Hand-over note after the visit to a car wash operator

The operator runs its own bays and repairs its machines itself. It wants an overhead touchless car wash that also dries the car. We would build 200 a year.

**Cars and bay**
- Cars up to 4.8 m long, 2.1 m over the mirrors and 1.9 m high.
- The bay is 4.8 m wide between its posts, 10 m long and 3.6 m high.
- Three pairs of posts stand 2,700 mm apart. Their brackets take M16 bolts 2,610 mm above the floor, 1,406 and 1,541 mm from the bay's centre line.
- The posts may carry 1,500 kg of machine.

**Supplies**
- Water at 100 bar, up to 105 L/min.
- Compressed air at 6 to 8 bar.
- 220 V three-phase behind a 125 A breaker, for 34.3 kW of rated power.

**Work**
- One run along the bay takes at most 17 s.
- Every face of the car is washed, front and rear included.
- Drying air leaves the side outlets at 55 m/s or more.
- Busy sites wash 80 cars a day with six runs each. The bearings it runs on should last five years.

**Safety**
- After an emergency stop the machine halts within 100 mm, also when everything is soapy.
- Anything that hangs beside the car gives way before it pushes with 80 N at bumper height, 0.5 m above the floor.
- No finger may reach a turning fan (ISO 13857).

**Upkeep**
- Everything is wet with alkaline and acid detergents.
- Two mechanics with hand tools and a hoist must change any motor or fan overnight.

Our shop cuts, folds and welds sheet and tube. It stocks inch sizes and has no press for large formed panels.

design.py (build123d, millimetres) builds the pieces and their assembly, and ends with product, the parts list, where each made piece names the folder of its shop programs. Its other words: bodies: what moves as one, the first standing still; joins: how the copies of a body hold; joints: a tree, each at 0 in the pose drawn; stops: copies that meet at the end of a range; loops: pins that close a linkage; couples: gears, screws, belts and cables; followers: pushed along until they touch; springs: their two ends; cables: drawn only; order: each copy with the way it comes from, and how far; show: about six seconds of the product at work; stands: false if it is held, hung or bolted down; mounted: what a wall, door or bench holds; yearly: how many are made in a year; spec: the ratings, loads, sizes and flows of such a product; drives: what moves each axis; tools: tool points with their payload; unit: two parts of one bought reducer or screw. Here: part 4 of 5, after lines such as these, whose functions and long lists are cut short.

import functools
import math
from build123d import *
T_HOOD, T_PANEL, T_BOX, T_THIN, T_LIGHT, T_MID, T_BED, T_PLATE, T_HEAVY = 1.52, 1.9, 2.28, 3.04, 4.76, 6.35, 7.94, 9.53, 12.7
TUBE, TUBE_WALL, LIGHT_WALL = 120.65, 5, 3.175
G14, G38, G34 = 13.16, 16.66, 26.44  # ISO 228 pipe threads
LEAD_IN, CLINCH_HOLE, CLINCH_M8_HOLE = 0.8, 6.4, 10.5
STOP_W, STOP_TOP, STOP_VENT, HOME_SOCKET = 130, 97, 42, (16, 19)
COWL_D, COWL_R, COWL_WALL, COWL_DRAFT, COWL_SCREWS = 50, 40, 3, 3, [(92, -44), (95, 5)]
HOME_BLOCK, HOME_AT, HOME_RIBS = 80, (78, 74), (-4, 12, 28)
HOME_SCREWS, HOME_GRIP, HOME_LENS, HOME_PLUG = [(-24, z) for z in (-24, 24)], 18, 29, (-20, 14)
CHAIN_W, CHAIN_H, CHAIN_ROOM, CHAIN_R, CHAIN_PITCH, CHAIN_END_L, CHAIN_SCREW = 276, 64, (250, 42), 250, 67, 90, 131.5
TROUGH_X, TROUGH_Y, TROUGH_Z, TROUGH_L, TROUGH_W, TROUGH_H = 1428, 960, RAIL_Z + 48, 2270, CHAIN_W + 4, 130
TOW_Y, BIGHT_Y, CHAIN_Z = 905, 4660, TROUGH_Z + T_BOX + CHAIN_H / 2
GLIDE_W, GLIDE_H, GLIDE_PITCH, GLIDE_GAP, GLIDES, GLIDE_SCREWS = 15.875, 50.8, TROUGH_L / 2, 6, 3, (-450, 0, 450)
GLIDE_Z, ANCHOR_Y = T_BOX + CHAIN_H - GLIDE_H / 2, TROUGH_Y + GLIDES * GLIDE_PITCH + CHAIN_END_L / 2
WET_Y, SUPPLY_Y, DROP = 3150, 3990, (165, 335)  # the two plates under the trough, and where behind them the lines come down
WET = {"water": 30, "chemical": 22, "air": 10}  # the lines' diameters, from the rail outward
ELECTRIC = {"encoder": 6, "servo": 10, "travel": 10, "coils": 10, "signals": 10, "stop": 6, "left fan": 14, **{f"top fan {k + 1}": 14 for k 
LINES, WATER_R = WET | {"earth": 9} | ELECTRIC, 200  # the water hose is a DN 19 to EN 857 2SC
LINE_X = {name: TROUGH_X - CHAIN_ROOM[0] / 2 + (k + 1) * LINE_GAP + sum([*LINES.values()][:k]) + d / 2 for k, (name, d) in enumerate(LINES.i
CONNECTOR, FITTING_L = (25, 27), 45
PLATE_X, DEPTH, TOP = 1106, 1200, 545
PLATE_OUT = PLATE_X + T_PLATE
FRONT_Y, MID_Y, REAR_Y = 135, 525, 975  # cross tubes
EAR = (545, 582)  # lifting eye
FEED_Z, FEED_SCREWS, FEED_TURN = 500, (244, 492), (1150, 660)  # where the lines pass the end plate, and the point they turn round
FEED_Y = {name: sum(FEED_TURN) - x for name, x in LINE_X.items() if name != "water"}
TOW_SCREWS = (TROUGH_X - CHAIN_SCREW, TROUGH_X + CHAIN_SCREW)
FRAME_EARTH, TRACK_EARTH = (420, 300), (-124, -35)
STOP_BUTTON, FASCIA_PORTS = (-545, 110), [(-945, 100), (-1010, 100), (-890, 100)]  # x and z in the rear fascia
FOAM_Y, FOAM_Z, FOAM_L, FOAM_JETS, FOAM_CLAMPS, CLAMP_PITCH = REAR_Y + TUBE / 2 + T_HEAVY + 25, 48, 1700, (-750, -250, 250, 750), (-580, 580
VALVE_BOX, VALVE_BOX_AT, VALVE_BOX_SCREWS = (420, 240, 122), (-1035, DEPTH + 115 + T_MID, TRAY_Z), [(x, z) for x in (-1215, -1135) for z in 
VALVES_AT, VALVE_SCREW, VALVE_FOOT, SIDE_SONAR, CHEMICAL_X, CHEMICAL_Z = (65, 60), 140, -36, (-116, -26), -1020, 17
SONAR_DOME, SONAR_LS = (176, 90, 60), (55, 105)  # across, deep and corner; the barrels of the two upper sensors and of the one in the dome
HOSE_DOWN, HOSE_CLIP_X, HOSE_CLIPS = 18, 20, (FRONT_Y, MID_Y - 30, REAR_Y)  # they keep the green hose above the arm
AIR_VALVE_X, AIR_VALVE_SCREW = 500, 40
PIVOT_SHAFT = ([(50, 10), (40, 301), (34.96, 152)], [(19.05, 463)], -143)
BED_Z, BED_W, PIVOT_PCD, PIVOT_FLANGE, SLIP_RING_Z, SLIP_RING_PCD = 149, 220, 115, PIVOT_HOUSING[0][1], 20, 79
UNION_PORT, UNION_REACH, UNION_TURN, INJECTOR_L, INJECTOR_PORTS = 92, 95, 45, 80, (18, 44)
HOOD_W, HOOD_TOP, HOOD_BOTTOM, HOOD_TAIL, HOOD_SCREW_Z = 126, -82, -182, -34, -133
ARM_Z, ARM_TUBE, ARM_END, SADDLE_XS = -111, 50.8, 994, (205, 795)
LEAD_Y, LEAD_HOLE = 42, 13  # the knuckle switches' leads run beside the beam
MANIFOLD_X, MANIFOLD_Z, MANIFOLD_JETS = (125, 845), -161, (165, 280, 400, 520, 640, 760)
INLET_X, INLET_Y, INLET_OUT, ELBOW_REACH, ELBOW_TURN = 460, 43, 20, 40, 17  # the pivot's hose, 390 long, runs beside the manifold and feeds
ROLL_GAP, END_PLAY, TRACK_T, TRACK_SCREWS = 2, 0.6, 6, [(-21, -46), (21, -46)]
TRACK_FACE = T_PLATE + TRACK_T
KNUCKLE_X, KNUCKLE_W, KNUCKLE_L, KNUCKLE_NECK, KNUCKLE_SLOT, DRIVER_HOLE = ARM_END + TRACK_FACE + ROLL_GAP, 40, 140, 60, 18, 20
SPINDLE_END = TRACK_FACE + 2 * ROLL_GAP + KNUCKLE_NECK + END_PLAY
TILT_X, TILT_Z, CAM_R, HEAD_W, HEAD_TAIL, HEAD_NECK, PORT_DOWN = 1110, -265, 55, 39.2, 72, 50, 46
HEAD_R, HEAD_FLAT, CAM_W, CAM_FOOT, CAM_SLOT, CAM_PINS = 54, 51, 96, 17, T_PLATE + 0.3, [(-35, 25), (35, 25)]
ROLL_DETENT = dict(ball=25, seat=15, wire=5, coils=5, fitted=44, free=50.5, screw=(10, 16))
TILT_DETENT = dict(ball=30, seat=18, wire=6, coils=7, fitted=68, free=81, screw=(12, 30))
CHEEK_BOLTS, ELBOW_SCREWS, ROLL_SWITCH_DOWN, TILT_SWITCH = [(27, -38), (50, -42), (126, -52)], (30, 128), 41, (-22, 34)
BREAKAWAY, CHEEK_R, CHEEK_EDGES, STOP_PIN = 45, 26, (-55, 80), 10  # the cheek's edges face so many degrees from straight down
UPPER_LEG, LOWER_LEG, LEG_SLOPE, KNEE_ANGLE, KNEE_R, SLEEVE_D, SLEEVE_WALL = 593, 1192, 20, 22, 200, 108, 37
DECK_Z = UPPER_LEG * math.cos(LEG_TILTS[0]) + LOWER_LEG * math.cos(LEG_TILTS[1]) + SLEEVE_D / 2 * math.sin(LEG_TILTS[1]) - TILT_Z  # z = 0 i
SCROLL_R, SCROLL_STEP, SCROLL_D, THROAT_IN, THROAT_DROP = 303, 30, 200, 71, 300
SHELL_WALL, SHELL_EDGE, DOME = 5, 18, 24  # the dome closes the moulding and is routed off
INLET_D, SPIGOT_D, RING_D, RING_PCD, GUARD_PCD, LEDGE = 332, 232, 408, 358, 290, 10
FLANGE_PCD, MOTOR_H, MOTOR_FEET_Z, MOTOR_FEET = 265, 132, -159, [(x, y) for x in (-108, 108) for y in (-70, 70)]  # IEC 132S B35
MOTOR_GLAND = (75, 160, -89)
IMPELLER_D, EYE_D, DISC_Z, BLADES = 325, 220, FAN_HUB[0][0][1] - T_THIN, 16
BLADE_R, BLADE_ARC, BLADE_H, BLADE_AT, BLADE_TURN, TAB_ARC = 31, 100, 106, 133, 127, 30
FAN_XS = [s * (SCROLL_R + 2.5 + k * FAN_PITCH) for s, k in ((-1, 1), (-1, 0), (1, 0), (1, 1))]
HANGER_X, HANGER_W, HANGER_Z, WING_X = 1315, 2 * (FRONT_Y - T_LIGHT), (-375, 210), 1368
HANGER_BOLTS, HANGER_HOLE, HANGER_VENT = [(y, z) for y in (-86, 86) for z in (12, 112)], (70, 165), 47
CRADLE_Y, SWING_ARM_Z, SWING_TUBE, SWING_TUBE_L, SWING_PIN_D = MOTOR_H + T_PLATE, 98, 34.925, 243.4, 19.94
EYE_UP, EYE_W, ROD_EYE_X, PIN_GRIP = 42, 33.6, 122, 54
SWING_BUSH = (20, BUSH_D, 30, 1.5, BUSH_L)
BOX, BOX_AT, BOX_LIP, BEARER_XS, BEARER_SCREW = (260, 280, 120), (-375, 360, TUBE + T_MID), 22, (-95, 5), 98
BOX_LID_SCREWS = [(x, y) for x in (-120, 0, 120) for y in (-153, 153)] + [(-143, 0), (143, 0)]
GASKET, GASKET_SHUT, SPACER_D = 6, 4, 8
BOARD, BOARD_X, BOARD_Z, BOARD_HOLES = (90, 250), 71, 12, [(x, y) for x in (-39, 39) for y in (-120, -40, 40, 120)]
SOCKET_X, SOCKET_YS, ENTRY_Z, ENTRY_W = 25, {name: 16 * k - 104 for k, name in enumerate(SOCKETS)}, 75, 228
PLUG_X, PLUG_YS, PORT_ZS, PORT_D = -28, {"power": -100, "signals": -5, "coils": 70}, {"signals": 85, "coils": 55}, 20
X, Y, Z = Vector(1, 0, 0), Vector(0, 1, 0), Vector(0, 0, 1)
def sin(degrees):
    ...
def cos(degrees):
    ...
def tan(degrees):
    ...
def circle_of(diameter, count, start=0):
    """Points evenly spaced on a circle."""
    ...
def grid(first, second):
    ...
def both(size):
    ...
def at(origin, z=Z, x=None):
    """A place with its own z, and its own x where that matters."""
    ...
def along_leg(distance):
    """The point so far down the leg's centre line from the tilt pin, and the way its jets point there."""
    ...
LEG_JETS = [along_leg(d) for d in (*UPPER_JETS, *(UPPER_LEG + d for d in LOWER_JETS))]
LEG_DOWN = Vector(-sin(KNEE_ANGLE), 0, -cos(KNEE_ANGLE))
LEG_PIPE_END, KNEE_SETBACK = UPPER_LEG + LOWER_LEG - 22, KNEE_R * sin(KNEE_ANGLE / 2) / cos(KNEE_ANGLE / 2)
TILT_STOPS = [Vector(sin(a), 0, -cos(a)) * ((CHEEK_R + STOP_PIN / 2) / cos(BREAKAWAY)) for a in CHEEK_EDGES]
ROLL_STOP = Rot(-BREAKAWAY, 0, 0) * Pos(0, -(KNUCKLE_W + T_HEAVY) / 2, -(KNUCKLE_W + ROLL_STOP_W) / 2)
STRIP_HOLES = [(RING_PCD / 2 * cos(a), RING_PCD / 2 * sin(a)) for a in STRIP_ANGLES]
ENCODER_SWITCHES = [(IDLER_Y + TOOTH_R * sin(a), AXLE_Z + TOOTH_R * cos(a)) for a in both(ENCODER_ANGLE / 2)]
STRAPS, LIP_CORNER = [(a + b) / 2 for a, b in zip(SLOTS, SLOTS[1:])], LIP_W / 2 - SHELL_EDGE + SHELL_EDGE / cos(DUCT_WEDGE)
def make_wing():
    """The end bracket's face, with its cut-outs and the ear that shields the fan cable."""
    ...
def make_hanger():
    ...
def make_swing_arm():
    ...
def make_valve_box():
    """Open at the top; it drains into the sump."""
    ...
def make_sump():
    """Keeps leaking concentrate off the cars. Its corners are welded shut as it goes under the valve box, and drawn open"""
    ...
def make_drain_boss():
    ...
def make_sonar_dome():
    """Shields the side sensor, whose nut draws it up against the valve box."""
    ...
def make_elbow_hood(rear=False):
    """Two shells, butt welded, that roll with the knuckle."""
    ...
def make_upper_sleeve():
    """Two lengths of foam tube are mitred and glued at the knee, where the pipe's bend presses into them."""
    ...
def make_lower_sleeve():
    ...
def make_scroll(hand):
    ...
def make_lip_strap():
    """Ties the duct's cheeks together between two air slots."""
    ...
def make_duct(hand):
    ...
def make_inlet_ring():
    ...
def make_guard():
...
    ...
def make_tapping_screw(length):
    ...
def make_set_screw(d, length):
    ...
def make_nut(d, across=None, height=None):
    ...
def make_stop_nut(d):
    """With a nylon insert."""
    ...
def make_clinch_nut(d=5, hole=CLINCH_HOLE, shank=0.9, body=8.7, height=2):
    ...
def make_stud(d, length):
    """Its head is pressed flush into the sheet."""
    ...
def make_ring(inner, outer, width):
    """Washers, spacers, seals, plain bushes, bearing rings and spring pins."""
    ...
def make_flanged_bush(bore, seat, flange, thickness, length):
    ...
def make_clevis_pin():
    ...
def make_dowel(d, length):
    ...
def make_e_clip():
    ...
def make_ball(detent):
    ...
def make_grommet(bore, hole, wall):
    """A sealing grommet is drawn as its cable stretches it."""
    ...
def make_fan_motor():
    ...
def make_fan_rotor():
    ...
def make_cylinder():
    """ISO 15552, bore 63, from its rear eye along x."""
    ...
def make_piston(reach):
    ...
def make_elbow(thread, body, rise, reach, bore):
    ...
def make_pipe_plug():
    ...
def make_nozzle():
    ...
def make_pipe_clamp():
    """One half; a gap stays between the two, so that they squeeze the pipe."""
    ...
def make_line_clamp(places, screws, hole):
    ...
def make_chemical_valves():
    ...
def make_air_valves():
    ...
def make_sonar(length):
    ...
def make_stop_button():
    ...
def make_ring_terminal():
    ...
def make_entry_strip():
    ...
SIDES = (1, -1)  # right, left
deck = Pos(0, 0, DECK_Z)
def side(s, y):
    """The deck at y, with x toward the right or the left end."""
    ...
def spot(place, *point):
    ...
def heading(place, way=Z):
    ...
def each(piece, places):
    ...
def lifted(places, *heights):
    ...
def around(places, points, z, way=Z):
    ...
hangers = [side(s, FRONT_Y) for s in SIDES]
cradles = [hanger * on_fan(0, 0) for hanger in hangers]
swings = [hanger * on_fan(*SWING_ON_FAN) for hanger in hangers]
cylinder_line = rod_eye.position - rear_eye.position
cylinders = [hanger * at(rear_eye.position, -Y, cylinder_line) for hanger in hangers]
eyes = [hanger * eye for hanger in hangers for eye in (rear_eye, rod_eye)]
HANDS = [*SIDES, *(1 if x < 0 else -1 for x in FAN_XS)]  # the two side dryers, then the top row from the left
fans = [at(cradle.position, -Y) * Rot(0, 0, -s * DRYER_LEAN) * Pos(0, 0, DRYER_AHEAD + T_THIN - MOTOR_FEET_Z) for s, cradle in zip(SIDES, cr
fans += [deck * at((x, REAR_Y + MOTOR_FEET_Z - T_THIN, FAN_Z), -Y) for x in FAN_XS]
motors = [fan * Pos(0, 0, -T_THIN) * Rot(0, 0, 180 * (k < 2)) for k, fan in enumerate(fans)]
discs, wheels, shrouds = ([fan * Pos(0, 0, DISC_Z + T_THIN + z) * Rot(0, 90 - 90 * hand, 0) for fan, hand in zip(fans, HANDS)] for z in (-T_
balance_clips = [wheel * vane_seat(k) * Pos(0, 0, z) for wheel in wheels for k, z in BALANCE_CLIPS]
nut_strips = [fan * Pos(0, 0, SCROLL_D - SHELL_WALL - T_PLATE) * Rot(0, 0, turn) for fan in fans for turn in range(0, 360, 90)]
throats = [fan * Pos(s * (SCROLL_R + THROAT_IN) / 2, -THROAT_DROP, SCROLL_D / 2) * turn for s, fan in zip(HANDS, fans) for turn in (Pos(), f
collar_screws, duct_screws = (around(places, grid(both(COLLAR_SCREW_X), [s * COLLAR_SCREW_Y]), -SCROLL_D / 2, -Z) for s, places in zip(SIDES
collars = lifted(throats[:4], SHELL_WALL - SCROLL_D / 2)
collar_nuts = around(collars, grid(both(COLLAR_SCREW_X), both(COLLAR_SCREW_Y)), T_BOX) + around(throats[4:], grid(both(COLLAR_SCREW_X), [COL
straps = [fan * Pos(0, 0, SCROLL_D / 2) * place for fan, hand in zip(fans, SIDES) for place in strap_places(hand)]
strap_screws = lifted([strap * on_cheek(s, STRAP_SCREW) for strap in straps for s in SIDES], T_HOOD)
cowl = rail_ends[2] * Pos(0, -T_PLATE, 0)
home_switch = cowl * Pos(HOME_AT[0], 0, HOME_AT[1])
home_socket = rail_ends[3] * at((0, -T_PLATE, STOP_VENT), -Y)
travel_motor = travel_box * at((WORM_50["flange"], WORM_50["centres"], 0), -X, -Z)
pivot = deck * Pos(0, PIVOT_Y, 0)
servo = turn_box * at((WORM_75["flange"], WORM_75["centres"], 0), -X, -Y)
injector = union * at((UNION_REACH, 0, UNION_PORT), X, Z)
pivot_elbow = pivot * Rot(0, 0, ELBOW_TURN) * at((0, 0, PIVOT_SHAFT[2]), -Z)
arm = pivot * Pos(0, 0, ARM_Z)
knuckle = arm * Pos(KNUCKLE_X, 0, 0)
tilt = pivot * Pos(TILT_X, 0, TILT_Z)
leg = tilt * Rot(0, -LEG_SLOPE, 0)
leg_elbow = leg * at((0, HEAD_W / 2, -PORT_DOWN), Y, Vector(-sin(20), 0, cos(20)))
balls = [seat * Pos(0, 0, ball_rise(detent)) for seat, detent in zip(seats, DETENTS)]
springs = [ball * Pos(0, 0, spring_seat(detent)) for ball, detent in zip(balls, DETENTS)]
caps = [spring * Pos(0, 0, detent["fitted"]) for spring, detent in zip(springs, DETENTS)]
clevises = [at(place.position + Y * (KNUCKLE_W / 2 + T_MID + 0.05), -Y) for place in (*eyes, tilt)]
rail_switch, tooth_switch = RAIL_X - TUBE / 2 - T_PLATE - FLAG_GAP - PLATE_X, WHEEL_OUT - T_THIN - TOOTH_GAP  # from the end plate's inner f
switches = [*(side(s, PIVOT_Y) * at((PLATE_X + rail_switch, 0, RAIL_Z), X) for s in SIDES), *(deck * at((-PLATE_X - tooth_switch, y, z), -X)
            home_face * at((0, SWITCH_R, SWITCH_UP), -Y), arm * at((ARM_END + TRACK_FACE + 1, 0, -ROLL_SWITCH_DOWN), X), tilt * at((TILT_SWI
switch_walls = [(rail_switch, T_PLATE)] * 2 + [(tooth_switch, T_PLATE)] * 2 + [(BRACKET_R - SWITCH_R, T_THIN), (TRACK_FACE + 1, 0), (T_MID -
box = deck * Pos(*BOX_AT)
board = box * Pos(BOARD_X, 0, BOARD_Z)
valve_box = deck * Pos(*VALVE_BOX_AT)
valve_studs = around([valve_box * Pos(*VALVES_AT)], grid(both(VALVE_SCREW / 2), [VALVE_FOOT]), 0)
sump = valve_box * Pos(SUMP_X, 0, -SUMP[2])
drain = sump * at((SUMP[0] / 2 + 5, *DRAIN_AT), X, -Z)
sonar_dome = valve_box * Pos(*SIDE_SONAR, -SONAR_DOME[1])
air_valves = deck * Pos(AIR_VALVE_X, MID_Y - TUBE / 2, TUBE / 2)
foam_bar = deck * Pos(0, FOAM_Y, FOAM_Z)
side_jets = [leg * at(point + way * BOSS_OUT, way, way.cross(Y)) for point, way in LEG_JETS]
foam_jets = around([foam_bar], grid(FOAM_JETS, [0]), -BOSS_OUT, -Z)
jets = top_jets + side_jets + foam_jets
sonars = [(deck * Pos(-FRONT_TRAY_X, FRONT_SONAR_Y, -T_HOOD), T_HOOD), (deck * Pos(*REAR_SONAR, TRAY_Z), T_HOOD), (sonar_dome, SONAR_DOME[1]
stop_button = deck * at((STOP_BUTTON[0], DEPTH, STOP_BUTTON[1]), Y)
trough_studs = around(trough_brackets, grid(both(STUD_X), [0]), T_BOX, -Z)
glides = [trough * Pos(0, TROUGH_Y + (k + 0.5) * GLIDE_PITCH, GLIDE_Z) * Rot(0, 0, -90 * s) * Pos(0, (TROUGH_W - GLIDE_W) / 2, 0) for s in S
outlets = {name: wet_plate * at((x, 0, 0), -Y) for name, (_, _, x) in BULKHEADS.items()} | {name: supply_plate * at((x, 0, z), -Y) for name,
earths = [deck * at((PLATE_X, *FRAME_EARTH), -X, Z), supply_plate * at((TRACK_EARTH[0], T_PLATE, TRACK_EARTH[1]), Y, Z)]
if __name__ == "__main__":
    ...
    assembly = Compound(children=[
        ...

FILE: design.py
        arm * at((ARM_END + SPINDLE_END, 0, 0), X) * make_ring(13.5, 44, 4),  # Spindle washer-1
        arm * at((ARM_END + SPINDLE_END + 4, 0, 0), X) * make_cap_screw(12, 25),  # Spindle screw-1
        arm * Pos(ARM_END + TRACK_FACE, 0, 0) * make_roll_seat(),  # Roll seat-1
        *each(make_sunk_screw(6, 16), [arm * at((ARM_END + TRACK_FACE, y, z), X) for y, z in TRACK_SCREWS]),  # Seat screw
        tilt * make_tilt_seat(),  # Tilt seat-1
        *each(make_ring(3.6, 6, 36), [tilt * at((x, -18, z), Y) for x, z in CAM_PINS]),  # Seat pin
        balls[0] * make_ball(ROLL_DETENT),  # Roll ball-1
        balls[1] * make_ball(TILT_DETENT),  # Tilt ball-1
        springs[0] * make_spring(ROLL_DETENT),  # Roll spring-1
        springs[1] * make_spring(TILT_DETENT),  # Tilt spring-1
        caps[0] * make_spring_cap(ROLL_DETENT),  # Roll cap-1
        caps[1] * make_spring_cap(TILT_DETENT),  # Tilt cap-1
        caps[0] * Pos(0, 0, T_LIGHT + ROLL_DETENT["screw"][1]) * make_set_screw(*ROLL_DETENT["screw"]),  # Roll set screw-1
        caps[1] * Pos(0, 0, T_LIGHT + TILT_DETENT["screw"][1]) * make_set_screw(*TILT_DETENT["screw"]),  # Tilt set screw-1
        *each(make_cheek(), [knuckle * Pos(0, y, 0) for y in both((KNUCKLE_W + T_MID) / 2)]),  # Knuckle cheek
        *each(make_bolt(8, 65), [knuckle * at((x, KNUCKLE_W / 2 + T_MID, z), Y) for x, z in CHEEK_BOLTS]),  # Cheek bolt
        *each(make_stop_nut(8), [knuckle * at((x, -KNUCKLE_W / 2 - T_MID, z), -Y) for x, z in CHEEK_BOLTS]),  # Cheek nut
        pivot * make_elbow_hood(),  # Elbow hood-1
        pivot * make_elbow_hood(rear=True),  # Elbow back-1
        leg * make_leg_head(),  # Leg head-1
        leg * at((0, -17.5, 0), Y) * make_ring(16, 18.04, 35),  # Tilt bush-1
        *each(make_dowel(STOP_PIN, 50), [tilt * at(p - Y * 25, Y) for p in TILT_STOPS]),  # Tilt stop pin
        arm * Pos(ARM_END, 0, 0) * ROLL_STOP * make_roll_stop(),  # Roll stop-1
        leg_elbow * make_elbow(G38, 23, 26, 30, 11),  # Leg elbow-1
        leg * make_leg_pipe(),  # Leg pipe-1
        leg * make_upper_sleeve(),  # Upper sleeve-1
        leg * Pos(0, 0, -UPPER_LEG) * Rot(0, KNEE_ANGLE, 0) * make_lower_sleeve(),  # Lower sleeve-1
        *each(make_nozzle(), side_jets),  # Side nozzle
        *each(make_pipe_plug(), [leg * at(along_leg(LEG_PIPE_END)[0], LEG_DOWN), foam_bar * at((FOAM_L / 2, 0, 0), X), pivot * at((MANIFOLD_X[0], 0, MANIFOLD_Z), -X)]),  # Pipe plug

        *each(make_hanger_foot(), [hanger * Pos(PLATE_OUT, 0, 0) for hanger in hangers]),  # Hanger foot
        *each(make_bolt(12, 35), [hanger * at((PLATE_OUT + T_PLATE, y, z), X) for hanger in hangers for y, z in HANGER_BOLTS]),  # Hanger bolt
        *each(make_stop_nut(12), [hanger * at((PLATE_X, y, z), -X) for hanger in hangers for y, z in HANGER_BOLTS]),  # Hanger nut
        *each(make_outrigger(), [hanger * Pos(PLATE_OUT + T_PLATE, 0, TUBE / 2) for hanger in hangers]),  # Outrigger
        *each(make_hanger(), hangers),  # Dryer hanger
        *each(make_wing(), [side(s, T_LIGHT / 2) for s in SIDES]),  # End bracket
        *each(make_grommet(32, 40, T_MID), [hanger * at((HANGER_X, y, HANGER_HOLE[1]), X) for hanger in hangers for y in both(HANGER_HOLE[0])]),  # Hanger grommet
        *each(make_cradle_plate(), [cradle * at((0, MOTOR_H + T_PLATE / 2, 0), Y * s) for s, cradle in zip(SIDES, cradles)]),  # Cradle plate
        *each(make_swing_arm(), lifted(cradles, SWING_ARM_Z, -SWING_ARM_Z - T_PLATE)),  # Swing arm
        *each(make_swing_tube(), swings),  # Swing tube
        *each(make_flanged_bush(*SWING_BUSH), [swing * at((0, 0, s * SWING_TUBE_L / 2), Z * s) for swing in swings for s in SIDES]),  # Swing bush
        *each(make_swing_pin(), swings),  # Swing pin

        *each(make_ring(9, 28, 3), [at(swing.position + Y * s * HANGER_W / 2, Y * s) for s in SIDES for swing in swings]),  # Swing washer
        *each(make_bolt(8, 20), [at(swing.position + Y * s * (HANGER_W / 2 + 3), Y * s) for s in SIDES for swing in swings]),  # Swing bolt
        *each(make_cylinder_lug(), lifted(eyes, *both((EYE_W + T_PLATE) / 2))),  # Cylinder lug
        *each(make_cylinder(), cylinders),  # Cylinder
        *each(make_piston(cylinder_line.length), cylinders),  # Piston rod
        *each(make_clevis_pin(), clevises),  # Clevis pin
        *each(make_e_clip(), lifted(clevises, PIN_GRIP)),  # Pin clip

        *each(make_scroll(1), [fan for fan, hand in zip(fans, HANDS) if hand > 0]),  # Right scroll
        *each(make_scroll(-1), [fan for fan, hand in zip(fans, HANDS) if hand < 0]),  # Left scroll
        *each(make_fan_motor(), motors),  # Fan motor
        *each(make_fan_rotor(), motors),  # Fan rotor
        *each(make_back_disc(), motors),  # Back disc
        *each(make_clamp_ring(), lifted(fans, SHELL_WALL)),  # Clamp ring
        *each(make_bolt(12, 35), around(motors, circle_of(FLANGE_PCD, 4, 45), -12, -Z)),  # Flange bolt
        *each(make_cap_screw(10, 40), [motor * at((x, -MOTOR_H - T_PLATE, MOTOR_FEET_Z + z), -Y) for motor in motors for x, z in MOTOR_FEET]),  # Foot screw
        *each(make_stop_nut(10), [motor * at((x, 15 - MOTOR_H, MOTOR_FEET_Z + z), Y) for motor in motors for x, z in MOTOR_FEET]),  # Foot nut
        *each(make_fan_hub(), motors),  # Impeller hub
        *each(make_fan_disc(), discs),  # Impeller disc
        *each(make_fan_blade(), [wheel * vane_seat(k) for wheel in wheels for k in range(BLADES)]),  # Impeller vane
        *each(make_fan_shroud(), shrouds),  # Impeller shroud
        *each(make_balance_clip(), balance_clips),  # Balance clip
        *each(make_ring(13.5, 44, 4), lifted(motors, 81)),  # Impeller washer
        *each(make_bolt(12, 25), lifted(motors, 85)),  # Impeller bolt
        *each(make_nut_strip(), nut_strips),  # Nut strip
        *each(make_sunk_screw(4, 12), around(nut_strips, STRIP_HOLES, T_PLATE + SHELL_WALL)),  # Nut strip screw
        *each(make_inlet_ring(), lifted(fans, SCROLL_D)),  # Inlet ring
        *each(make_clinch_nut(), around(fans, circle_of(GUARD_PCD, 4, 22.5), SCROLL_D - LEDGE - T_BOX, -Z)),  # Clinch nut
        *each(make_button_screw(8, 16), around(fans, circle_of(RING_PCD, 8), SCROLL_D + T_BOX)),  # Ring screw
        *each(make_guard(), lifted(fans, SCROLL_D - LEDGE)),  # Inlet guard
        *each(make_button_screw(5, 10), around(fans, circle_of(GUARD_PCD, 4, 22.5), SCROLL_D - LEDGE + 3.4)),  # Guard screw
        fans[0] * Pos(0, 0, SCROLL_D / 2) * make_duct(1),  # Right duct-1
        fans[1] * Pos(0, 0, SCROLL_D / 2) * make_duct(-1),  # Left duct-1
        *each(make_lip_strap(), straps),  # Lip strap
        *each(make_tapping_screw(9.5), strap_screws),  # Strap screw
        *each(make_collar(), collars),  # Duct collar
        *each(make_outlet(), throats[4::2]),  # Outlet plate
        *each(make_clinch_nut(8, CLINCH_M8_HOLE, 2.2, 14.35, 5.5), collar_nuts),  # Collar nut
        *each(make_ring(8.4, 24, 2), collar_screws + duct_screws),  # Duct washer
        *each(make_button_screw(8, 16), lifted(collar_screws + duct_screws, 2)),  # Duct screw

        foam_bar * Pos(-FOAM_L / 2, 0, 0) * make_foam_bar(),  # Foam bar-1
        *each(make_nozzle(), foam_jets),  # Foam nozzle
        *each(make_clip_pad(), [deck * Pos(x, REAR_Y + TUBE / 2, FOAM_Z) for x in FOAM_CLAMPS]),  # Clip pad
        *each(make_pipe_clamp(), [foam_bar * Pos(x, 0, 0) * Rot(0, 0, turn) for turn in (180, 0) for x in FOAM_CLAMPS]),  # Pipe clip
        *each(make_cap_screw(6, 60), [foam_bar * at((x, 25, z), Y) for x, z in grid(FOAM_CLAMPS, both(CLAMP_PITCH / 2))]),  # Clip screw
        valve_box * make_valve_box(),  # Valve box-1
        sump * make_sump(),  # Valve sump-1
        drain * make_drain_boss(),  # Drain boss-1
        drain * make_elbow(G38, 36, 30, 42, 11),  # Drain elbow-1
        sonar_dome * make_sonar_dome(),  # Sonar dome-1
        deck * at((CHEMICAL_X, VALVE_BOX_AT[1] - VALVE_BOX[1] / 2, CHEMICAL_Z), Y) * make_grommet(22.5, 30, T_BOX),  # Valve grommet-1
        *each(make_button_screw(6, 10), [deck * at((x, DEPTH - 5 + T_MID + T_BOX, z), Y) for x, z in VALVE_BOX_SCREWS]),  # Valve box screw
        valve_box * Pos(*VALVES_AT, T_BOX) * make_chemical_valves(),  # Chemical valves-1
        *each(make_stud(6, 20), valve_studs),  # Valve stud
        *each(make_stop_nut(6), lifted(valve_studs, T_BOX + 6)),  # Valve nut
        air_valves * make_air_valves(),  # Air valves-1
        *each(make_cap_screw(5, 20), [air_valves * at((x, -12, 0), -Y) for x in both(AIR_VALVE_SCREW)]),  # Air valve screw
        deck * Pos(PLATE_OUT, 0, FEED_Z) * make_line_clamp(FEED_Y, FEED_SCREWS, 9),  # Feed clamp-1
        deck * Pos(0, TOW_Y, 0) * make_tow_arm(),  # Tow arm-1
        deck * Pos(0, TOW_Y, FEED_Z) * Rot(0, 0, -90) * make_line_clamp(LINE_X, TOW_SCREWS, 6.6),  # Tow clamp-1
        *each(make_cap_screw(8, 30), [deck * at((PLATE_OUT + 20, y, FEED_Z), X) for y in FEED_SCREWS]),  # Feed screw
        *each(make_cap_screw(6, 40), [deck * at((x, TOW_Y - 20, FEED_Z), -Y) for x in TOW_SCREWS]),  # Tow screw
        deck * at((PLATE_X, *EAR), X) * make_grommet(32, 40, T_PLATE),  # Hose grommet-1

        box * make_control_box(),  # Control box-1
        *each(make_button_screw(6, 10), around([box], grid(BEARER_XS, both(BEARER_SCREW)), T_BOX)),  # Box screw
        box * Pos(0, 0, BOX[2]) * make_box_flange(),  # Box flange-1
        box * Pos(0, 0, BOX[2] + T_MID + GASKET_SHUT - GASKET) * make_box_gasket(),  # Box gasket-1
        *each(make_ring(5.3, SPACER_D, GASKET_SHUT), around([box], BOX_LID_SCREWS, BOX[2] + T_MID)),  # Cover spacer
        box * Pos(0, 0, BOX[2] + T_MID + GASKET_SHUT) * make_box_cover(),  # Box cover-1
        *each(make_button_screw(5, 12), around([box], BOX_LID_SCREWS, BOX[2] + T_MID + GASKET_SHUT + T_PANEL)),  # Box cover screw
        *each(make_ring(3, 4.2, BOARD_Z), around([board], BOARD_HOLES, -BOARD_Z)),  # Standoff
        board * make_sensor_board(),  # Sensor board-1
        *each(make_button_screw(3, 8), around([board], BOARD_HOLES, 1.6)),  # Board screw
        *each(make_grommet(14, 25, T_BOX), [deck * at((x, DEPTH, z), -Y) for x, z in FASCIA_PORTS]),  # Box grommet
        *each(make_grommet(LINES["signals"], PORT_D, T_BOX), [box * at((BOARD_X + PLUG_X, BOX[1] / 2, z), -Y) for z in PORT_ZS.values()]),  # Signal grommet
        box * Pos(BOX[0] / 2, 0, ENTRY_Z) * make_entry_strip(),  # Entry grommet-1
        *each(make_ring_terminal(), earths),  # Earth terminal
        *each(make_ring(8.4, 15, 0.8), lifted(earths, 2.5)),  # Earth lock washer
        *each(make_button_screw(8, 16), lifted(earths, 3.3)),  # Earth screw
        *each(make_sonar(SONAR_LS[0]), [place for place, _ in sonars[:2]]),  # Ultrasonic sensor
        sonar_dome * make_sonar(SONAR_LS[1]),  # Side ultrasonic sensor-1
        *each(make_nut(30, 36, 5), [place * Pos(0, 0, wall) for place, wall in sonars]),  # Ultrasonic nut
        stop_button * make_stop_button(),  # Stop button-1
        stop_button * at((0, 0, -T_PANEL), -Z) * make_nut(22, 27, 5),  # Button nut-1
    ])


# ---------------------------------------------------------------- cables and hoses
def cable(d, *route, finish="black rubber", radius=None):
    """A line through corners on the deck, each bent round; a body's name in the route says what carries the corners after it."""
    body, corners = "carriage", []
    for item in route:
        if isinstance(item, str):
            body = item
        else:
            corners.append((body, Vector(item) + Z * DECK_Z))
    ways = [(b - a).normalized() for (_, a), (_, b) in zip(corners, corners[1:])]
    through = [(*corners[0], ways[0])]
    for (body, corner), before, after in zip(corners[1:], ways, ways[1:]):
        back = (radius or 3.1 * d) * math.tan(math.radians(before.get_angle(after)) / 2)
        through += [(body, corner - before * back, before), (body, corner + after * back, after)]
    through.append((*corners[-1], ways[-1]))
    return {"d": d, "finish": finish, "through": [[body, [round(v, 1) for v in point], [round(v, 3) for v in way]] for body, point, way in through]}


def on_deck(place, *point):
    return spot(place, *point) - Z * DECK_Z


def trailing(name, line):
    """The line goes on through the tow clamp and the energy chain, and down through the trough's floor to its connector.
    The upper run is drawn lying on the glide bars, from which it lifts over the last metre of the travel"""
    d, x, glide = LINES[name], LINE_X[name], DECK_Z + CHAIN_Z + CHAIN_H
    line["through"] += [[body, [x, y, z], [0, 1, 0]] for body, y, z in (("carriage", TOW_Y + T_PLATE + CHAIN_END_L, DECK_Z + FEED_Z), ("carriage", TOW_Y + 500, glide), ("chain", BIGHT_Y - 700, glide))]
    line["through"] += [["chain", [x, BIGHT_Y + CHAIN_R * sin(a), DECK_Z + CHAIN_Z + CHAIN_R * (1 + cos(a))], [0, cos(a), -sin(a)]] for a in range(0, 181, 45)]
    near, far = ((WET_Y if name in WET else SUPPLY_Y) + drop for drop in DROP)
    if name == "earth":
        last = [(x - 20, near + 115, TROUGH_Z - 2), (TROUGH_X + TRACK_EARTH[0], near + 50, TROUGH_Z - 15), on_deck(earths[1], 65, 0, 5), on_deck(earths[1], 30, 0, 5)]
    else:
        end = on_deck(outlets[name], 0, 0, -FITTING_L)
        last = [(end.X, near, end.Z), end]
    line["through"] += cable(d, "track", (x, ANCHOR_Y, CHAIN_Z), (x, far, CHAIN_Z), *last, radius=WATER_R * (name == "water"))["through"]
    return line


def feed(name, *route):
    """On through the right end plate, where the lines turn side by side toward the tow arm."""
    line = cable(LINES[name], *route, "carriage", (FEED_TURN[0], FEED_Y[name], FEED_Z))
    line["through"].append(["carriage", [LINE_X[name], FEED_TURN[1], DECK_Z + FEED_Z], [0, 1, 0]])
    return trailing(name, line)


def along_lane(name, x, *route):
    """Joins its lane on the middle tube at x, and rises from it at the right end."""
    y, z, riser = LANES[name]
    return feed(name, *route, "carriage", (x, y, z), (riser, y, z), (riser, FEED_Y[name], FEED_Z - 90), (riser, FEED_Y[name], FEED_Z))


def from_plug(name):
    """Up from the sensor board, and out through the box's rear wall."""
    start = on_deck(board, PLUG_X, PLUG_YS[name], 1.6)
    z = BOX_AT[2] + PORT_ZS[name]
    return along_lane(name, start.X + 120, start, (start.X, start.Y, z), (start.X, LANES[name][0], z))


def from_socket(name, x=-200, z=None):
    """Up from a socket of the sensor board, out through the entry strip, and up or down to z."""
    y = SOCKET_YS[name]
    out = on_deck(box, x - BOX_AT[0], y, ENTRY_Z)
    return [on_deck(board, SOCKET_X, y, 1.6), on_deck(box, BOARD_X + SOCKET_X, y, ENTRY_Z), out] + ([(x, out.Y, z)] if z else [])


def along_deck(name, x, z=112):
    return [*from_socket(name, z=z), (x, BOX_AT[1] + SOCKET_YS[name], z)]


def to_switch(k, back=64):
    return on_deck(switches[k], 0, 0, -back), on_deck(switches[k], 0, 0, -38)


def top_fan_cable(k, gap):
    gland = on_deck(motors[k + 2], math.copysign(MOTOR_GLAND[0], gap - FAN_XS[k]), *MOTOR_GLAND[1:])
    return along_lane(FANS[k + 2], gap, gland, (gap, gland.Y, gland.Z), (gap, gland.Y, LANE_Z))


def dryer_cable(k):
    s, y, z, window = SIDES[k], FRONT_Y - HANGER_HOLE[0], HANGER_HOLE[1], FEED_Y["right fan"] + 20
    gland_x, gland_y, gland_z = MOTOR_GLAND
    route = [DRYERS[k], *(on_deck(fans[k], s * a, b, gland_z - T_THIN) for a, b in ((-gland_x, -gland_y), (-158, -gland_y), (-158, 170))),
             "carriage", (s * 1412, -22, -125), (s * 1470, y - 40, -45), (s * 1475, y, 50), (s * 1385, y, 90), (s * 1368, y, z), (s * 1250, y, z), (s * 1190, window, z), (s * 1050, window, z)]
    return feed(FANS[k], *route, (1064, FEED_Y[FANS[k]], 330), (1064, FEED_Y[FANS[k]], FEED_Z)) if s > 0 else along_lane(FANS[k], -1025, *route)


def to_injector(k):
    """Presoak or wax, from its valve, between the blowers and over the control box."""
    (x, z), shift = FASCIA_PORTS[2], 6.5 * (k - 0.5)
    above, port = (on_deck(injector, up, 0, INJECTOR_PORTS[k]) for up in (75, 45))
    return cable(6, (-915 + shift, *VALVE_PORT), (-915 + shift, 1270, VALVE_PORT[1]), (x + shift, 1245, z), (x + shift, 1160 + shift, z), (-560 + shift, 1160 + shift, 175),
                 (-560 + shift, 860, 175), (-540 + shift, 830, 175), (-540 + shift, 590, 175), (-540 + shift, above.Y + 100, 330), (-90, above.Y, 330), (-90, above.Y, above.Z), above, port, finish="#2e8b4a plastic")


def to_cylinder(k, y, z, shift):
    """Through the end plate's window and the hanger's web, and down past the swing pin."""
    s, hole_y, hole_z = SIDES[k], FRONT_Y + HANGER_HOLE[0] + shift, HANGER_HOLE[1]
    return [(s * (1200 + shift), y, z), (s * (1270 + shift), hole_y, hole_z), (s * 1392, hole_y, hole_z), (s * 1396, hole_y - 30, -140), BARRELS[k]]


def air_tube(k, port):
    x, z = AIR_VALVE_X + 15 * SIDES[k], 60 + 20 * port
    lead = [(x, 370, z)] if k == 0 else [(x, 232, z), (-1030, 232, z), (-1030, 340, z)]
    last = [(50, 95), (50, 55)] if port == 0 else [(95, 84), (186, 84), (186, 55)]
    return cable(8, (x, MID_Y - TUBE / 2 - 50, z), *lead, *to_cylinder(k, lead[-1][1], z, 9 * port - 9), *(on_deck(cylinders[k], a, b, 0) for a, b in last))


def knuckle_lead(s, *route):
    return cable(4, "arm", *(item if isinstance(item, str) else on_deck(pivot, *item) for item in (
        (0, 29 * s, SLIP_RING_Z - 14), (0, 29 * s, HOOD_TOP + 7), (74, 32 * s, HOOD_TOP + 7), (74, 32 * s, ARM_Z), (150, LEAD_Y * s, ARM_Z), (870, LEAD_Y * s, ARM_Z), *route)))


DRYERS, BARRELS, RODS, IDLERS = ([f"{name} {part}" for name in ("right", "left")] for part in ("dryer", "barrel", "rod", "idler"))
FANS = ["right fan", "left fan", *(f"top fan {k + 1}" for k in range(4))]
LANE_Z, EARTH = TUBE + 18, "green plastic"
VALVES = on_deck(valve_box, *VALVES_AT, T_BOX)
VALVE_PORT = (VALVES.Y - 25, VALVES.Z + 30)  # y and z where the hoses meet the manifold
UPPER_LANES = {"encoder": 512, "servo": 526, "travel": 540, "coils": 554, "signals": 568, "stop": 580}
LANES = {name: (y, LANE_Z + 18, 385 + y) for name, y in UPPER_LANES.items()} | {name: (512 + 16 * k, LANE_Z, 980 + 18 * k) for k, name in enumerate(FANS[1:])}  # y, z, and x where it rises

# Supply. The PLC and all switchgear stand in the bay's ventilated cabinet, which is left out: every cable ends at its own connector on the track.
# 220 V, three phases and earth, 125 A behind the cabinet's main breaker and residual-current trip. Each branch has its own breaker there:
#   Fan motors, 19 A each: 25 A motor breaker and contactor, 4 x 4 mm2. They start one after another.
#   Travel motor, 1.9 A: 6 A breaker, 0.4 kW inverter, 4 x 1 mm2 screened. Two more cores feed its brake, 0.15 A, from a 1 A fuse and the inverter's brake relay.
#   Servo, 4.2 A and 13 A peak: 10 A breaker, 0.75 kW driver, 4 x 1.5 mm2 screened, and the encoder cable.
#   Each motor is earthed by the fourth core of its cable; a 16 mm2 wire bonds frame and track.
# 24 V for sensors and sign, 2 A: the signal cable, 3 x 1 and 16 x 0.34 mm2, then the sensor board's fuse. Its sixteen thin cores take to the PLC the sign's data pair,
#   three sonars, four reeds, two encoder switches, home, limit, arm home, and through the slip ring both knuckle switches, which conduct only while the leg is seated.
# 24 V for the home sensor on the left rail, 40 mA: its own PLC input, and a lead of 3 x 0.34 mm2 inside that rail to the connector in its far stop. It lets the next car in.
# 24 V for the valves, 2 A: eight PLC outputs, the coil cable, 10 x 0.34 mm2, and the board's coil plug, which alone feeds the four chemical and the four air coils.
# The service stop's two channels go by the stop cable, 4 x 0.5 mm2, to the cabinet's safety relay, in series with the bay's stops. The relay drops the contactors of
#   fans, inverter, brake, servo driver and pump, and the valves' 24 V: the brake's springs stop the carriage within 90, and the air valves shut.
# Cable ties are left out
cables = [
    feed("earth", on_deck(earths[0], 30, 0, 5), on_deck(earths[0], 60, 0, 5), (1078, FEED_Y["earth"], 430), (1078, FEED_Y["earth"], FEED_Z)) | {"finish": EARTH},
    *(from_plug(name) for name in PORT_ZS),
    cable(4, *(on_deck(board, PLUG_X, y, z) for y, z in ((PLUG_YS["signals"] - 7, 35), (PLUG_YS["power"], 35), (PLUG_YS["power"], 1.6))), finish="red plastic"),  # the signal cable's thick cores
    feed("air", (AIR_VALVE_X + 28, 440, 60), (700, 440, 60), (700, FEED_Y["air"], FEED_Z)),
    feed("chemical", (PLATE_OUT + 10, FEED_Y["chemical"], FEED_Z)),  # with the next, one green bundle of four tubes whose black sheath ends at the clamp
    cable(22, (PLATE_OUT + 10, FEED_Y["chemical"], FEED_Z), (620, FEED_Y["chemical"], FEED_Z), (620, 48, FEED_Z), (300, 48, 270), (CHEMICAL_X, 33, 270),
          *((CHEMICAL_X, y, z) for y, z in ((33, -HOSE_DOWN), (1060, -HOSE_DOWN), (1150, CHEMICAL_Z), (1250, CHEMICAL_Z), (1315, VALVE_PORT[1]), VALVE_PORT)), finish="#2e8b4a plastic"),
    cable(14, (-945, *VALVE_PORT), (-945, 1260, VALVE_PORT[1]), (-945, 1260, 100), (-945, 1180, 100), (-945, FOAM_Y, FOAM_Z), (-FOAM_L / 2 - 30, FOAM_Y, FOAM_Z), finish="#2e8b4a plastic"),
    *(to_injector(k) for k in (0, 1)),
    trailing("water", cable(LINES["water"], on_deck(injector, 0, 0, INJECTOR_L), on_deck(injector, 0, 0, 275), (470, 570, 700), (790, 548, 716), (1000, *EAR), (LINE_X["water"], *EAR),
                            (LINE_X["water"], TOW_Y - 55, FEED_Z), (LINE_X["water"], TOW_Y, FEED_Z), radius=WATER_R)),
    cable(24, "arm", on_deck(pivot_elbow, ELBOW_REACH, 0, PIVOT_SHAFT[2] - MANIFOLD_Z), *(on_deck(pivot, x, INLET_Y, MANIFOLD_Z) for x in (INLET_Y / tan(ELBOW_TURN), INLET_X - ELBOW_REACH)), radius=WATER_R),
    cable(18, "arm", *(on_deck(pivot, *p) for p in ((MANIFOLD_X[1] + 30, 0, MANIFOLD_Z), (898, 0, MANIFOLD_Z), (934, 34, ARM_Z - 40), (966, 45, ARM_Z - 17))),
          "knuckle", on_deck(pivot, 1042, 45, ARM_Z - 17), "leg", on_deck(leg_elbow, 130, 0, 26), on_deck(leg_elbow, 30, 0, 26)),
    *(top_fan_cable(k, gap) for k, gap in enumerate((-1082, -528, 519, 537))),
    *(dryer_cable(k) for k in (0, 1)),
    along_lane("travel", -370, on_deck(travel_motor, 105, 0, -85), (-370, 335, 458), (-370, UPPER_LANES["travel"], 440)),
    along_lane("servo", 215, on_deck(servo, 0, 56, -95), (215, 405, 340), (215, UPPER_LANES["servo"], 340)),
    along_lane("encoder", 241, on_deck(servo, 0, 56, -121), (241, 405, 330), (241, UPPER_LANES["encoder"], 330)),
    along_lane("stop", STOP_BUTTON[0], on_deck(stop_button, 0, 0, -40), on_deck(stop_button, 0, 0, -70), (STOP_BUTTON[0], 1080, LANES["stop"][1])),
    cable(5, *from_socket("sign"), (-200, 76, 202), (-200, 76, 150), (-200, 56, 150)),
    *(cable(5, *along_deck(name, x), (x, 440, 126), (x, ENCODER_SWITCHES[k][0], 126), *to_switch(2 + k, PLATE_X + tooth_switch + x)) for k, (name, x) in enumerate((("encoder A", -1058), ("encoder B", -1050)))),
    cable(5, *along_deck("front sonar", -400), on_deck(sonars[0][0], 0, 0, 100), on_deck(sonars[0][0], 0, 0, SONAR_LS[0])),
    cable(5, *from_socket("slip ring", z=40), on_deck(pivot, -90, 0, 40), on_deck(pivot, -49.5, 0, 40)),
    cable(5, *along_deck("side sonar", -1098), (-1098, 430, 126), (-1098, 1120, 126), (-1013, 1120, 100), (-1013, 1291, 100), on_deck(sonar_dome, 0, 0, 225), on_deck(sonar_dome, 0, 0, SONAR_LS[1])),
    cable(5, *along_deck("chemical valves", -1090), (-1090, 440, 126), (-1090, 1100, 126), (-1007, 1100, 100), (-1007, 1300, 100), (VALVES.X - 32, VALVES.Y, 100), VALVES + (-32, 0, 102)),
    cable(5, *from_socket("rear sonar", -218, 126), (-218, 520, 126), (-512, 520, 126), (-512, 1110, 126), on_deck(sonars[1][0], 0, 0, 142), on_deck(sonars[1][0], 0, 0, SONAR_LS[0])),
    cable(5, "track", *(on_deck(home_switch, HOME_PLUG[0], -COWL_D / 2, -HOME_BLOCK / 2 - HOME_PLUG[1] - down) for down in (0, 25)),
          *(on_deck(cowl, 0, -COWL_D / 2, z) for z in (-5, STOP_VENT)), on_deck(home_socket, 0, 0, -FITTING_L)),
    cable(5, *along_deck("air valves", AIR_VALVE_X - 28, 85)),
    cable(5, *from_socket("arm home", z=309), *to_switch(4, 90)),
    *(cable(5, *along_deck(name, SIDES[k] * 1070), *to_switch(k)) for k, name in enumerate(("limit", "home"))),
    *(cable(5, *from_socket(name, z=112), *to_cylinder(k, BOX_AT[1] + SOCKET_YS[name], 112, 9), *(on_deck(cylinders[k], 115, y, 12) for y in (64, 41))) for k, name in enumerate(("right reeds", "left reeds"))),
    *(air_tube(k, port) for k in (0, 1) for port in (0, 1)),
    knuckle_lead(-1, *((x, y, ARM_Z - ROLL_SWITCH_DOWN) for x, y in ((925, -36), (950, 0), (972.5, 0)))),
    knuckle_lead(1, (950, 50, ARM_Z - 3), "knuckle", (1170, 50, ARM_Z - 3), (1170, -52, ARM_Z - 3), (1088, -52, TILT_Z + 80), (1088, -52, TILT_Z + 40)),
]


# ---------------------------------------------------------------- order of assembly
def copies(name, count=1, batch=0):
    """The names in one batch of a piece's copies."""
    return [f"{name}-{batch * count + k + 1}" for k in range(count)]


def nth(k, *names):
    return [f"{name}-{k + 1}" for name in names]


def put(names, way=None, travel=40, **more):
    return {"put": [names] if isinstance(names, str) else names} | ({"from": list(way), "travel": travel} if way else {}) | more


def group(name, *steps):
    return {"group": name, "steps": list(steps)}


def named_in(*steps):
    return [name for step in steps for name in (named_in(*step["steps"]) if "steps" in step else step["put"]) if name[0] != "@"]


def scroll_name(k):
    return f"{'Right' if HANDS[k] > 0 else 'Left'} scroll-{HANDS[:k + 1].count(HANDS[k])}"


def impeller_group(k):
    return group(f"impeller {k + 1}", put(nth(k, "Impeller hub")), put(nth(k, "Impeller disc"), -Y, 70), put(copies("Impeller vane", BLADES, k), -Y, 70), put(nth(k, "Impeller shroud"), -Y),
                 *(put(nth(n, "Balance clip"), -Y, 110, turn={"at": list(spot(balance_clips[n], 0, BLADE_R + T_BOX)), "axis": list(heading(balance_clips[n])), "angle": 60}) for n in (2 * k, 2 * k + 1)))


def blower_steps(k):
    strips = [heading(fans[k] * Rot(0, 0, turn + 22.5), -X) * 60 for turn in range(0, 360, 90)]
    grille = [group(f"outlet {k - 1}", put(nth(k - 2, "Outlet plate")), *(put(copies("Collar nut", 2, 2 * k + 4 + face), way) for face, way in enumerate((-Y, Y))))] if k >= 2 else []
    outlet = [put(f"@outlet {k - 1}", -Z, 60), *collar_steps(k)] if grille else []
    return [impeller_group(k), *grille, group(f"inlet {k + 1}", put(nth(k, "Inlet ring")), put(copies("Clinch nut", 4, k), Y, 60)), group(
        f"blower {k + 1}", put(nth(k, "Fan motor", "Fan rotor")), put(nth(k, "Back disc"), -Y, 100), put(scroll_name(k), -Y, 100), put(nth(k, "Clamp ring"), -Y, 220),
        put(copies("Flange bolt", 4, k), Y), put(f"@impeller {k + 1}", -Y, 220), put(nth(k, "Impeller washer"), -Y, 140), put(nth(k, "Impeller bolt"), -Y, 160),
        *(step for n, way in enumerate(strips, 4 * k) for step in (put(nth(n, "Nut strip"), path=[list(way), list(way - Y * 40)]), put(copies("Nut strip screw", 2, n), -Y))),
        put(f"@inlet {k + 1}", -Y, 80), put(copies("Ring screw", 8, k), -Y), put(nth(k, "Inlet guard"), -Y), put(copies("Guard screw", 4, k), -Y), *outlet)]


def foot_steps(k):
    up = heading(motors[k], Y)
    return [put(f"@blower {k + 1}", up, 700), put(copies("Foot screw", 4, k), -up), put(copies("Foot nut", 4, k), up, 18)]


def wheel_steps(k):
    out = X * SIDES[k]
    bearing = lambda n: nth(n, "Wheel bearing inner", "Wheel bearing outer")
    inner, outer = nth(k, "Coupling", "Sliding coupling")
    return [group(f"axle {k + 1}", put(nth(k, "Axle housing")), put(bearing(2 * k), -out), put(nth(k, "Axle spacer"), out, 90), put(bearing(2 * k + 1), out), put(nth(k, "Drive axle"), out, 210),
                  put(nth(k, "Axle locknut"), -out, 115), put(nth(k, "Wheel key", "Coupling key"), Y), put(outer, -out, 60)),
            group(f"wheel {k + 1}", put(nth(k, "Drive wheel")), put(nth(k, "Tyre band", "Drive tyre"), out, 70)),
            put(f"@axle {k + 1}", -out, 120), put(copies("Housing screw", 4, k), path=[list(out * -150), list(out * -150 + Z * 300)]), put(f"@wheel {k + 1}", out, 90), put(nth(k, "Drive washer"), out), put(nth(k, "Wheel bolt"), out),
            put(inner, out, 60), put(nth(k, "Half shaft"), Z, 200, aside={inner: list(out * -45), outer: list(out * 45)}), put(copies("Coupling pin", 3, k), Z, 50),
            put(nth(k, "Idler axle"), out), put(nth(k, "Idler nut"), -out),
            group(f"idler {k + 1}", put(nth(k, "Idler wheel")), put(bearing(4 + 2 * k), -out), put(bearing(5 + 2 * k), out), *[put("Encoder disc-1", -out), put(copies("Encoder screw", 4), -out)] * k),
            put(f"@idler {k + 1}", out, 90), put(nth(k, "Idler washer"), out), put(nth(2 + k, "Wheel bolt"), out)]


def cradle_group(k):
    up, across = heading(cradles[k], Y), heading(cradles[k])
    return group(f"cradle {k + 1}", put(nth(k, "Cradle plate")), put(copies("Cylinder lug", 2, 2 * k + 1), up), put(copies("Swing arm", 2, k), up), put(nth(k, "Swing tube"), Y, 260),
                 put(nth(2 * k, "Swing bush"), across), put(nth(2 * k + 1, "Swing bush"), -across))


def pin_steps(n):
    return [put(nth(n, "Clevis pin"), Y, 60), put(nth(n, "Pin clip"), -X, 20)]


def collar_steps(row):
    return [put(copies(name, 2, 2 * row + face), way, 20) for face, way in enumerate((Y, -Y)) for name in ("Duct washer", "Duct screw")]


def collar_groups(k):
    return [group(f"collar {n + 1}", put(nth(n, "Duct collar")), put(copies("Collar nut", 4, n), heading(collars[n]))) for n in (2 * k, 2 * k + 1)]


def duct_group(k):
    count = len(STRAPS)
    return group(f"duct {k + 1}", put(("Right duct-1", "Left duct-1")[k]), put(copies("Lip strap", count, k), heading(straps[count * k], X), 50),
                 *(put(copies("Strap screw", 2 * count, k)[face::2], heading(strap_screws[2 * count * k + face]), 80) for face in (0, 1)))


def dryer_steps(k):
    out, up = X * SIDES[k], heading(cradles[k], Y)
    return [group(
        f"hanger {k + 1}", put(nth(k, "Dryer hanger")), put(copies("Cylinder lug", 2, 2 * k), out), put(nth(k, "Outrigger"), -out), put(nth(k, "Hanger foot"), -out), put(nth(k, "End bracket"), -Y),
        put(copies("Hanger grommet", 2, k), out), put(nth(k, "Cylinder", "Piston rod"), heading(cylinders[k], X), 60), *pin_steps(2 * k)),
        put(f"@hanger {k + 1}", out), put(copies("Hanger bolt", 4, k), out), put(copies("Hanger nut", 4, k), -out, 20),
        cradle_group(k), *blower_steps(k), group(f"dryer {k + 1}", put(f"@cradle {k + 1}"), *foot_steps(k)), put(f"@dryer {k + 1}", heading(cradles[k], X), 420),
        put(nth(k, "Swing pin"), Y, 280), put(nth(k, "Swing washer"), Y), put(nth(k, "Swing bolt"), Y), put(nth(2 + k, "Swing washer"), -Y), put(nth(2 + k, "Swing bolt"), -Y), *pin_steps(2 * k + 1),
        *collar_groups(k), *(put(f"@collar {n + 1}", -up, 60) for n in (2 * k, 2 * k + 1)), *collar_steps(k), duct_group(k), put(f"@duct {k + 1}", -up, 60), *collar_steps(len(FANS) + k)]


def switch_steps(k):
    way, names = heading(switches[k]), copies("Rail sensor", 2) + copies("Proximity sensor", 5)
    return [put(names[k], -way, 32), put(nth(k, "Sensor back nut"), -way, 35)] + [put(nth(k, "Sensor front nut"), way, 22)] * bool(switch_walls[k][1])

def trough_steps():
    lengths = [step for k, name in enumerate(TROUGHS) for step in (group(f"trough {k + 1}", put(name), put(copies("Trough stud", 4, k), Z)), put(f"@trough {k + 1}", Z))]
    return [put(copies("Supply connector", len(ELECTRIC)) + nth(0, "Water bulkhead", "Chemical bulkhead", "Air bulkhead"), -Y, 60), *earth_steps(1),
            *lengths, *(put(copies(name, len(trough_studs)), -Z) for name in ("Trough washer", "Trough nut")),
            put(copies("Glide bar", len(glides)), Z, 130), *(put(copies("Glide screw", GLIDES * len(GLIDE_SCREWS), k), X * s) for k, s in enumerate(SIDES)),
            put("Chain end-1", Z, 140), put(copies("Supply bolt", 2), -Z)]


def earth_steps(k):
    return [put(nth(k, name), heading(earths[k]), 20) for name in ("Earth terminal", "Earth lock washer", "Earth screw")]


def home_steps():
    return [put("Lead grommet-5", -Y), put("Home connector-1", Y, 60), put("Home sensor-1", -Y), put(copies("Home sensor screw", 2), -Y, 60), put("Home cowl-1", -Y, 60), put(copies("Cowl screw", 2), Y)]


def rail_group(k):
    out, (near, far) = X * SIDES[k], RAIL_STOPS[2 * k:2 * k + 2]
    outside = copies("Rail lug", 3, k) + [*copies("Trough bracket", 6), "Connector plate-1", "Bulkhead plate-1"] * (k == 0)
    return group(f"rail {k + 1}", put(nth(2 * k, "Rail")), put(nth(2 * k + 1, "Rail"), Y), put(near, -Y), put(far, Y), put(outside, out),
                 *(put(copies(name, 3)[2 * k:2 * k + 2], -out) for name in ("Rail flag", "Rail magnet")),
                 *(put(nth(2 * k + n, name), way * s) for n, way in enumerate((Y, -Y)) for name, s in (("Buffer", 1), ("Buffer bolt", -1))), *(home_steps() if k else trough_steps()))


TROUGHS, RAIL_STOPS = ["Hose trough-1", "Feed trough-1", "Hose trough-2"], ["Rail stop-1", "Rail stop-2", "Home stop-1", "Rail stop-3"]
TUBES = ["Front tube-1", "Middle tube-1", "Rear tube-1", "Drive beam-1"]
shaft_group = group("shaft", put("Pivot shaft-1"), put("Hub key-1", X), put("Arm hub-1", Z, 450), put("Pivot spacer-1", Z, 400), put("Pivot elbow-1", -Z))
beam_group = group(
    "beam", put("Detent plate-1"), put(["Roll spindle-1", "Roll stop-1"], X), put("Arm beam-1", -X), put("Arm flange-1", -X), put(copies("Pipe hanger", 2), -Z, 60), put("Top manifold-1", -X, 750),
    put(copies("Nozzle boss", 6), -Z), put("Manifold elbow-1", Y), put("Roll seat-1", X, 80), put(copies("Seat screw", 2), X), put("Pipe plug-3", -X), put("Hose fitting-1", X),
    put(copies("Top nozzle", 6), -Z), put(copies("Lead grommet", 4), X), *switch_steps(5))
knuckle_group = group(
    "knuckle", put("Knuckle-1"), put("Roll bush-1", -X), put("Roll bush-2", path=[[15, 0, 0], [0, 0, 60]]), put("Knuckle cheek-1", -Y), put("Knuckle cheek-2", Y), put(copies("Cheek bolt", 3), Y, 70), put(copies("Cheek nut", 3), -Y),
    *switch_steps(6), put("Roll cap-1", -X, 80), put("Roll spring-1", -X, 80), put("Roll ball-1", -X))
leg_group = group(
    "leg", put("Leg head-1"), put("Leg pipe-1", heading(leg, -Z)), *(put(nth(6 + k, "Nozzle boss"), heading(leg, way)) for k, (_, way) in enumerate(LEG_JETS)),
    put("Tilt seat-1", Z), put(copies("Seat pin", 2), Y, 50), put("Tilt bush-1", Y), put(copies("Tilt stop pin", 2), Y, 60), put("Leg elbow-1", Y),
    put("Upper sleeve-1", along="Leg pipe-1"), put("Lower sleeve-1", along="Leg pipe-1"), put("Pipe plug-1", heading(leg, LEG_DOWN), 50),
    *(put(nth(k, "Side nozzle"), heading(leg, way), 60) for k, (_, way) in enumerate(LEG_JETS)))
order = [
    put("End plate-2"), put(TUBES, X), put("End plate-1", X), put("Pivot bed-1", Z, 80), put(["Gearbox pad-1", *copies("Motor pad", 4), *copies("Box bearer", 2)], Z),
    *(put(copies("Panel tab", 4, k) + copies("Roof tab", 2, k), X * -s) for k, s in enumerate(SIDES)), put(["Valve bracket-1", *copies("Clip pad", 2)], Y), put("Tow arm-1", X),
    put(copies("Tray bearer", 2), -Z),

    group("centre shaft", put("Centre shaft-1"), put("Shaft key-1", Z)),
    group("travel drive", put(nth(0, "Travel gearbox", "Travel output", "Travel input")), put(nth(0, "Travel motor", "Travel rotor"), Y), put(copies("Travel motor bolt", 4), Y),
          put("@centre shaft", X, 200)),
    put("@travel drive", Z, 300), put(copies("Gearbox screw", 4)[::2], path=[[0, 0, -40], [0, -200, -40]]), put(copies("Gearbox screw", 4)[1::2], path=[[0, 0, -40], [0, 1100, -40]]),
    *switch_steps(2), *switch_steps(3), *wheel_steps(0), *wheel_steps(1),

    shaft_group,
    group("pivot", put("Pivot housing-1"), put(nth(0, "Pivot bearing inner", "Pivot bearing outer"), -Z), put(nth(1, "Pivot bearing inner", "Pivot bearing outer"), Z, 50), put("Pivot seal-1", -Z),
          put(nth(0, "Slip ring stator", "Slip ring rotor"), -Z), put(copies("Slip ring screw", 2), -Z, 60), put("@shaft", -Z, 330), put("Slip ring set screw-1", -X), put("Pivot locknut-1", Z, 180), put("Pivot key-1", X)),
    put("@pivot", -Z, 340), put(copies("Pivot screw", 4), -Z, 340), put("Gearbox ring-1", Z, 180), put("Gearbox ring-2", Z, 180),
    group("turn drive", put(nth(0, "Turn gearbox", "Turn output", "Turn input")), put(nth(0, "Servo", "Servo rotor"), X), put(copies("Servo screw", 4), X),
          put("Switch bracket-1", Z), put(copies("Bracket screw", 2), Z), *switch_steps(4)),
    put("@turn drive", Z, 170), put(copies("Turn gearbox screw", 4), -Z, 340), group("home flag", put("Home collar-1"), put("Home screw-1", -X)), put("@home flag", Z),
    put("Union stay-1", Z, 150), put(copies("Bracket screw", 2, 1), Z, 160), put(nth(0, "Union rotor", "Union body"), Z), put("Injector-1", heading(injector)),

    group("control box", put("Control box-1"), put("Box flange-1", Z), put(copies("Standoff", len(BOARD_HOLES)), -Z), put(copies("Signal grommet", 2), Y), put("Entry grommet-1", X),
          put("Sensor board-1", Z, 170), put(copies("Board screw", len(BOARD_HOLES)), Z)),
    put("@control box", Z, 60), put(copies("Box screw", 4), Z), *earth_steps(0),
    put("Box gasket-1", Z), put(copies("Cover spacer", len(BOX_LID_SCREWS)), Z), put("Box cover-1", Z), put(copies("Box cover screw", len(BOX_LID_SCREWS)), Z),
    put("Air valves-1", -Y), put(copies("Air valve screw", 2), -Y), *switch_steps(0), *switch_steps(1), put(["Feed clamp-1", "Hose grommet-1"], X), put(copies("Feed screw", 2), X),
    put("Tow clamp-1", -Y), put("Chain end-2", Y), put(copies("Tow screw", 2), -Y, 50),
    *(step for k in range(2, 6) for step in blower_steps(k) + foot_steps(k)),
    group("foam bar", put("Foam bar-1"), put(copies("Nozzle boss", len(jets))[-len(foam_jets):], -Z), put(copies("Pipe clip", 2), -Y), put(copies("Pipe clip", 2, 1), Y), put("Hose fitting-2", -X), put("Pipe plug-2", X), put(copies("Foam nozzle", 4), -Z)),
    put("@foam bar", Y), put(copies("Clip screw", 4), Y, 70),
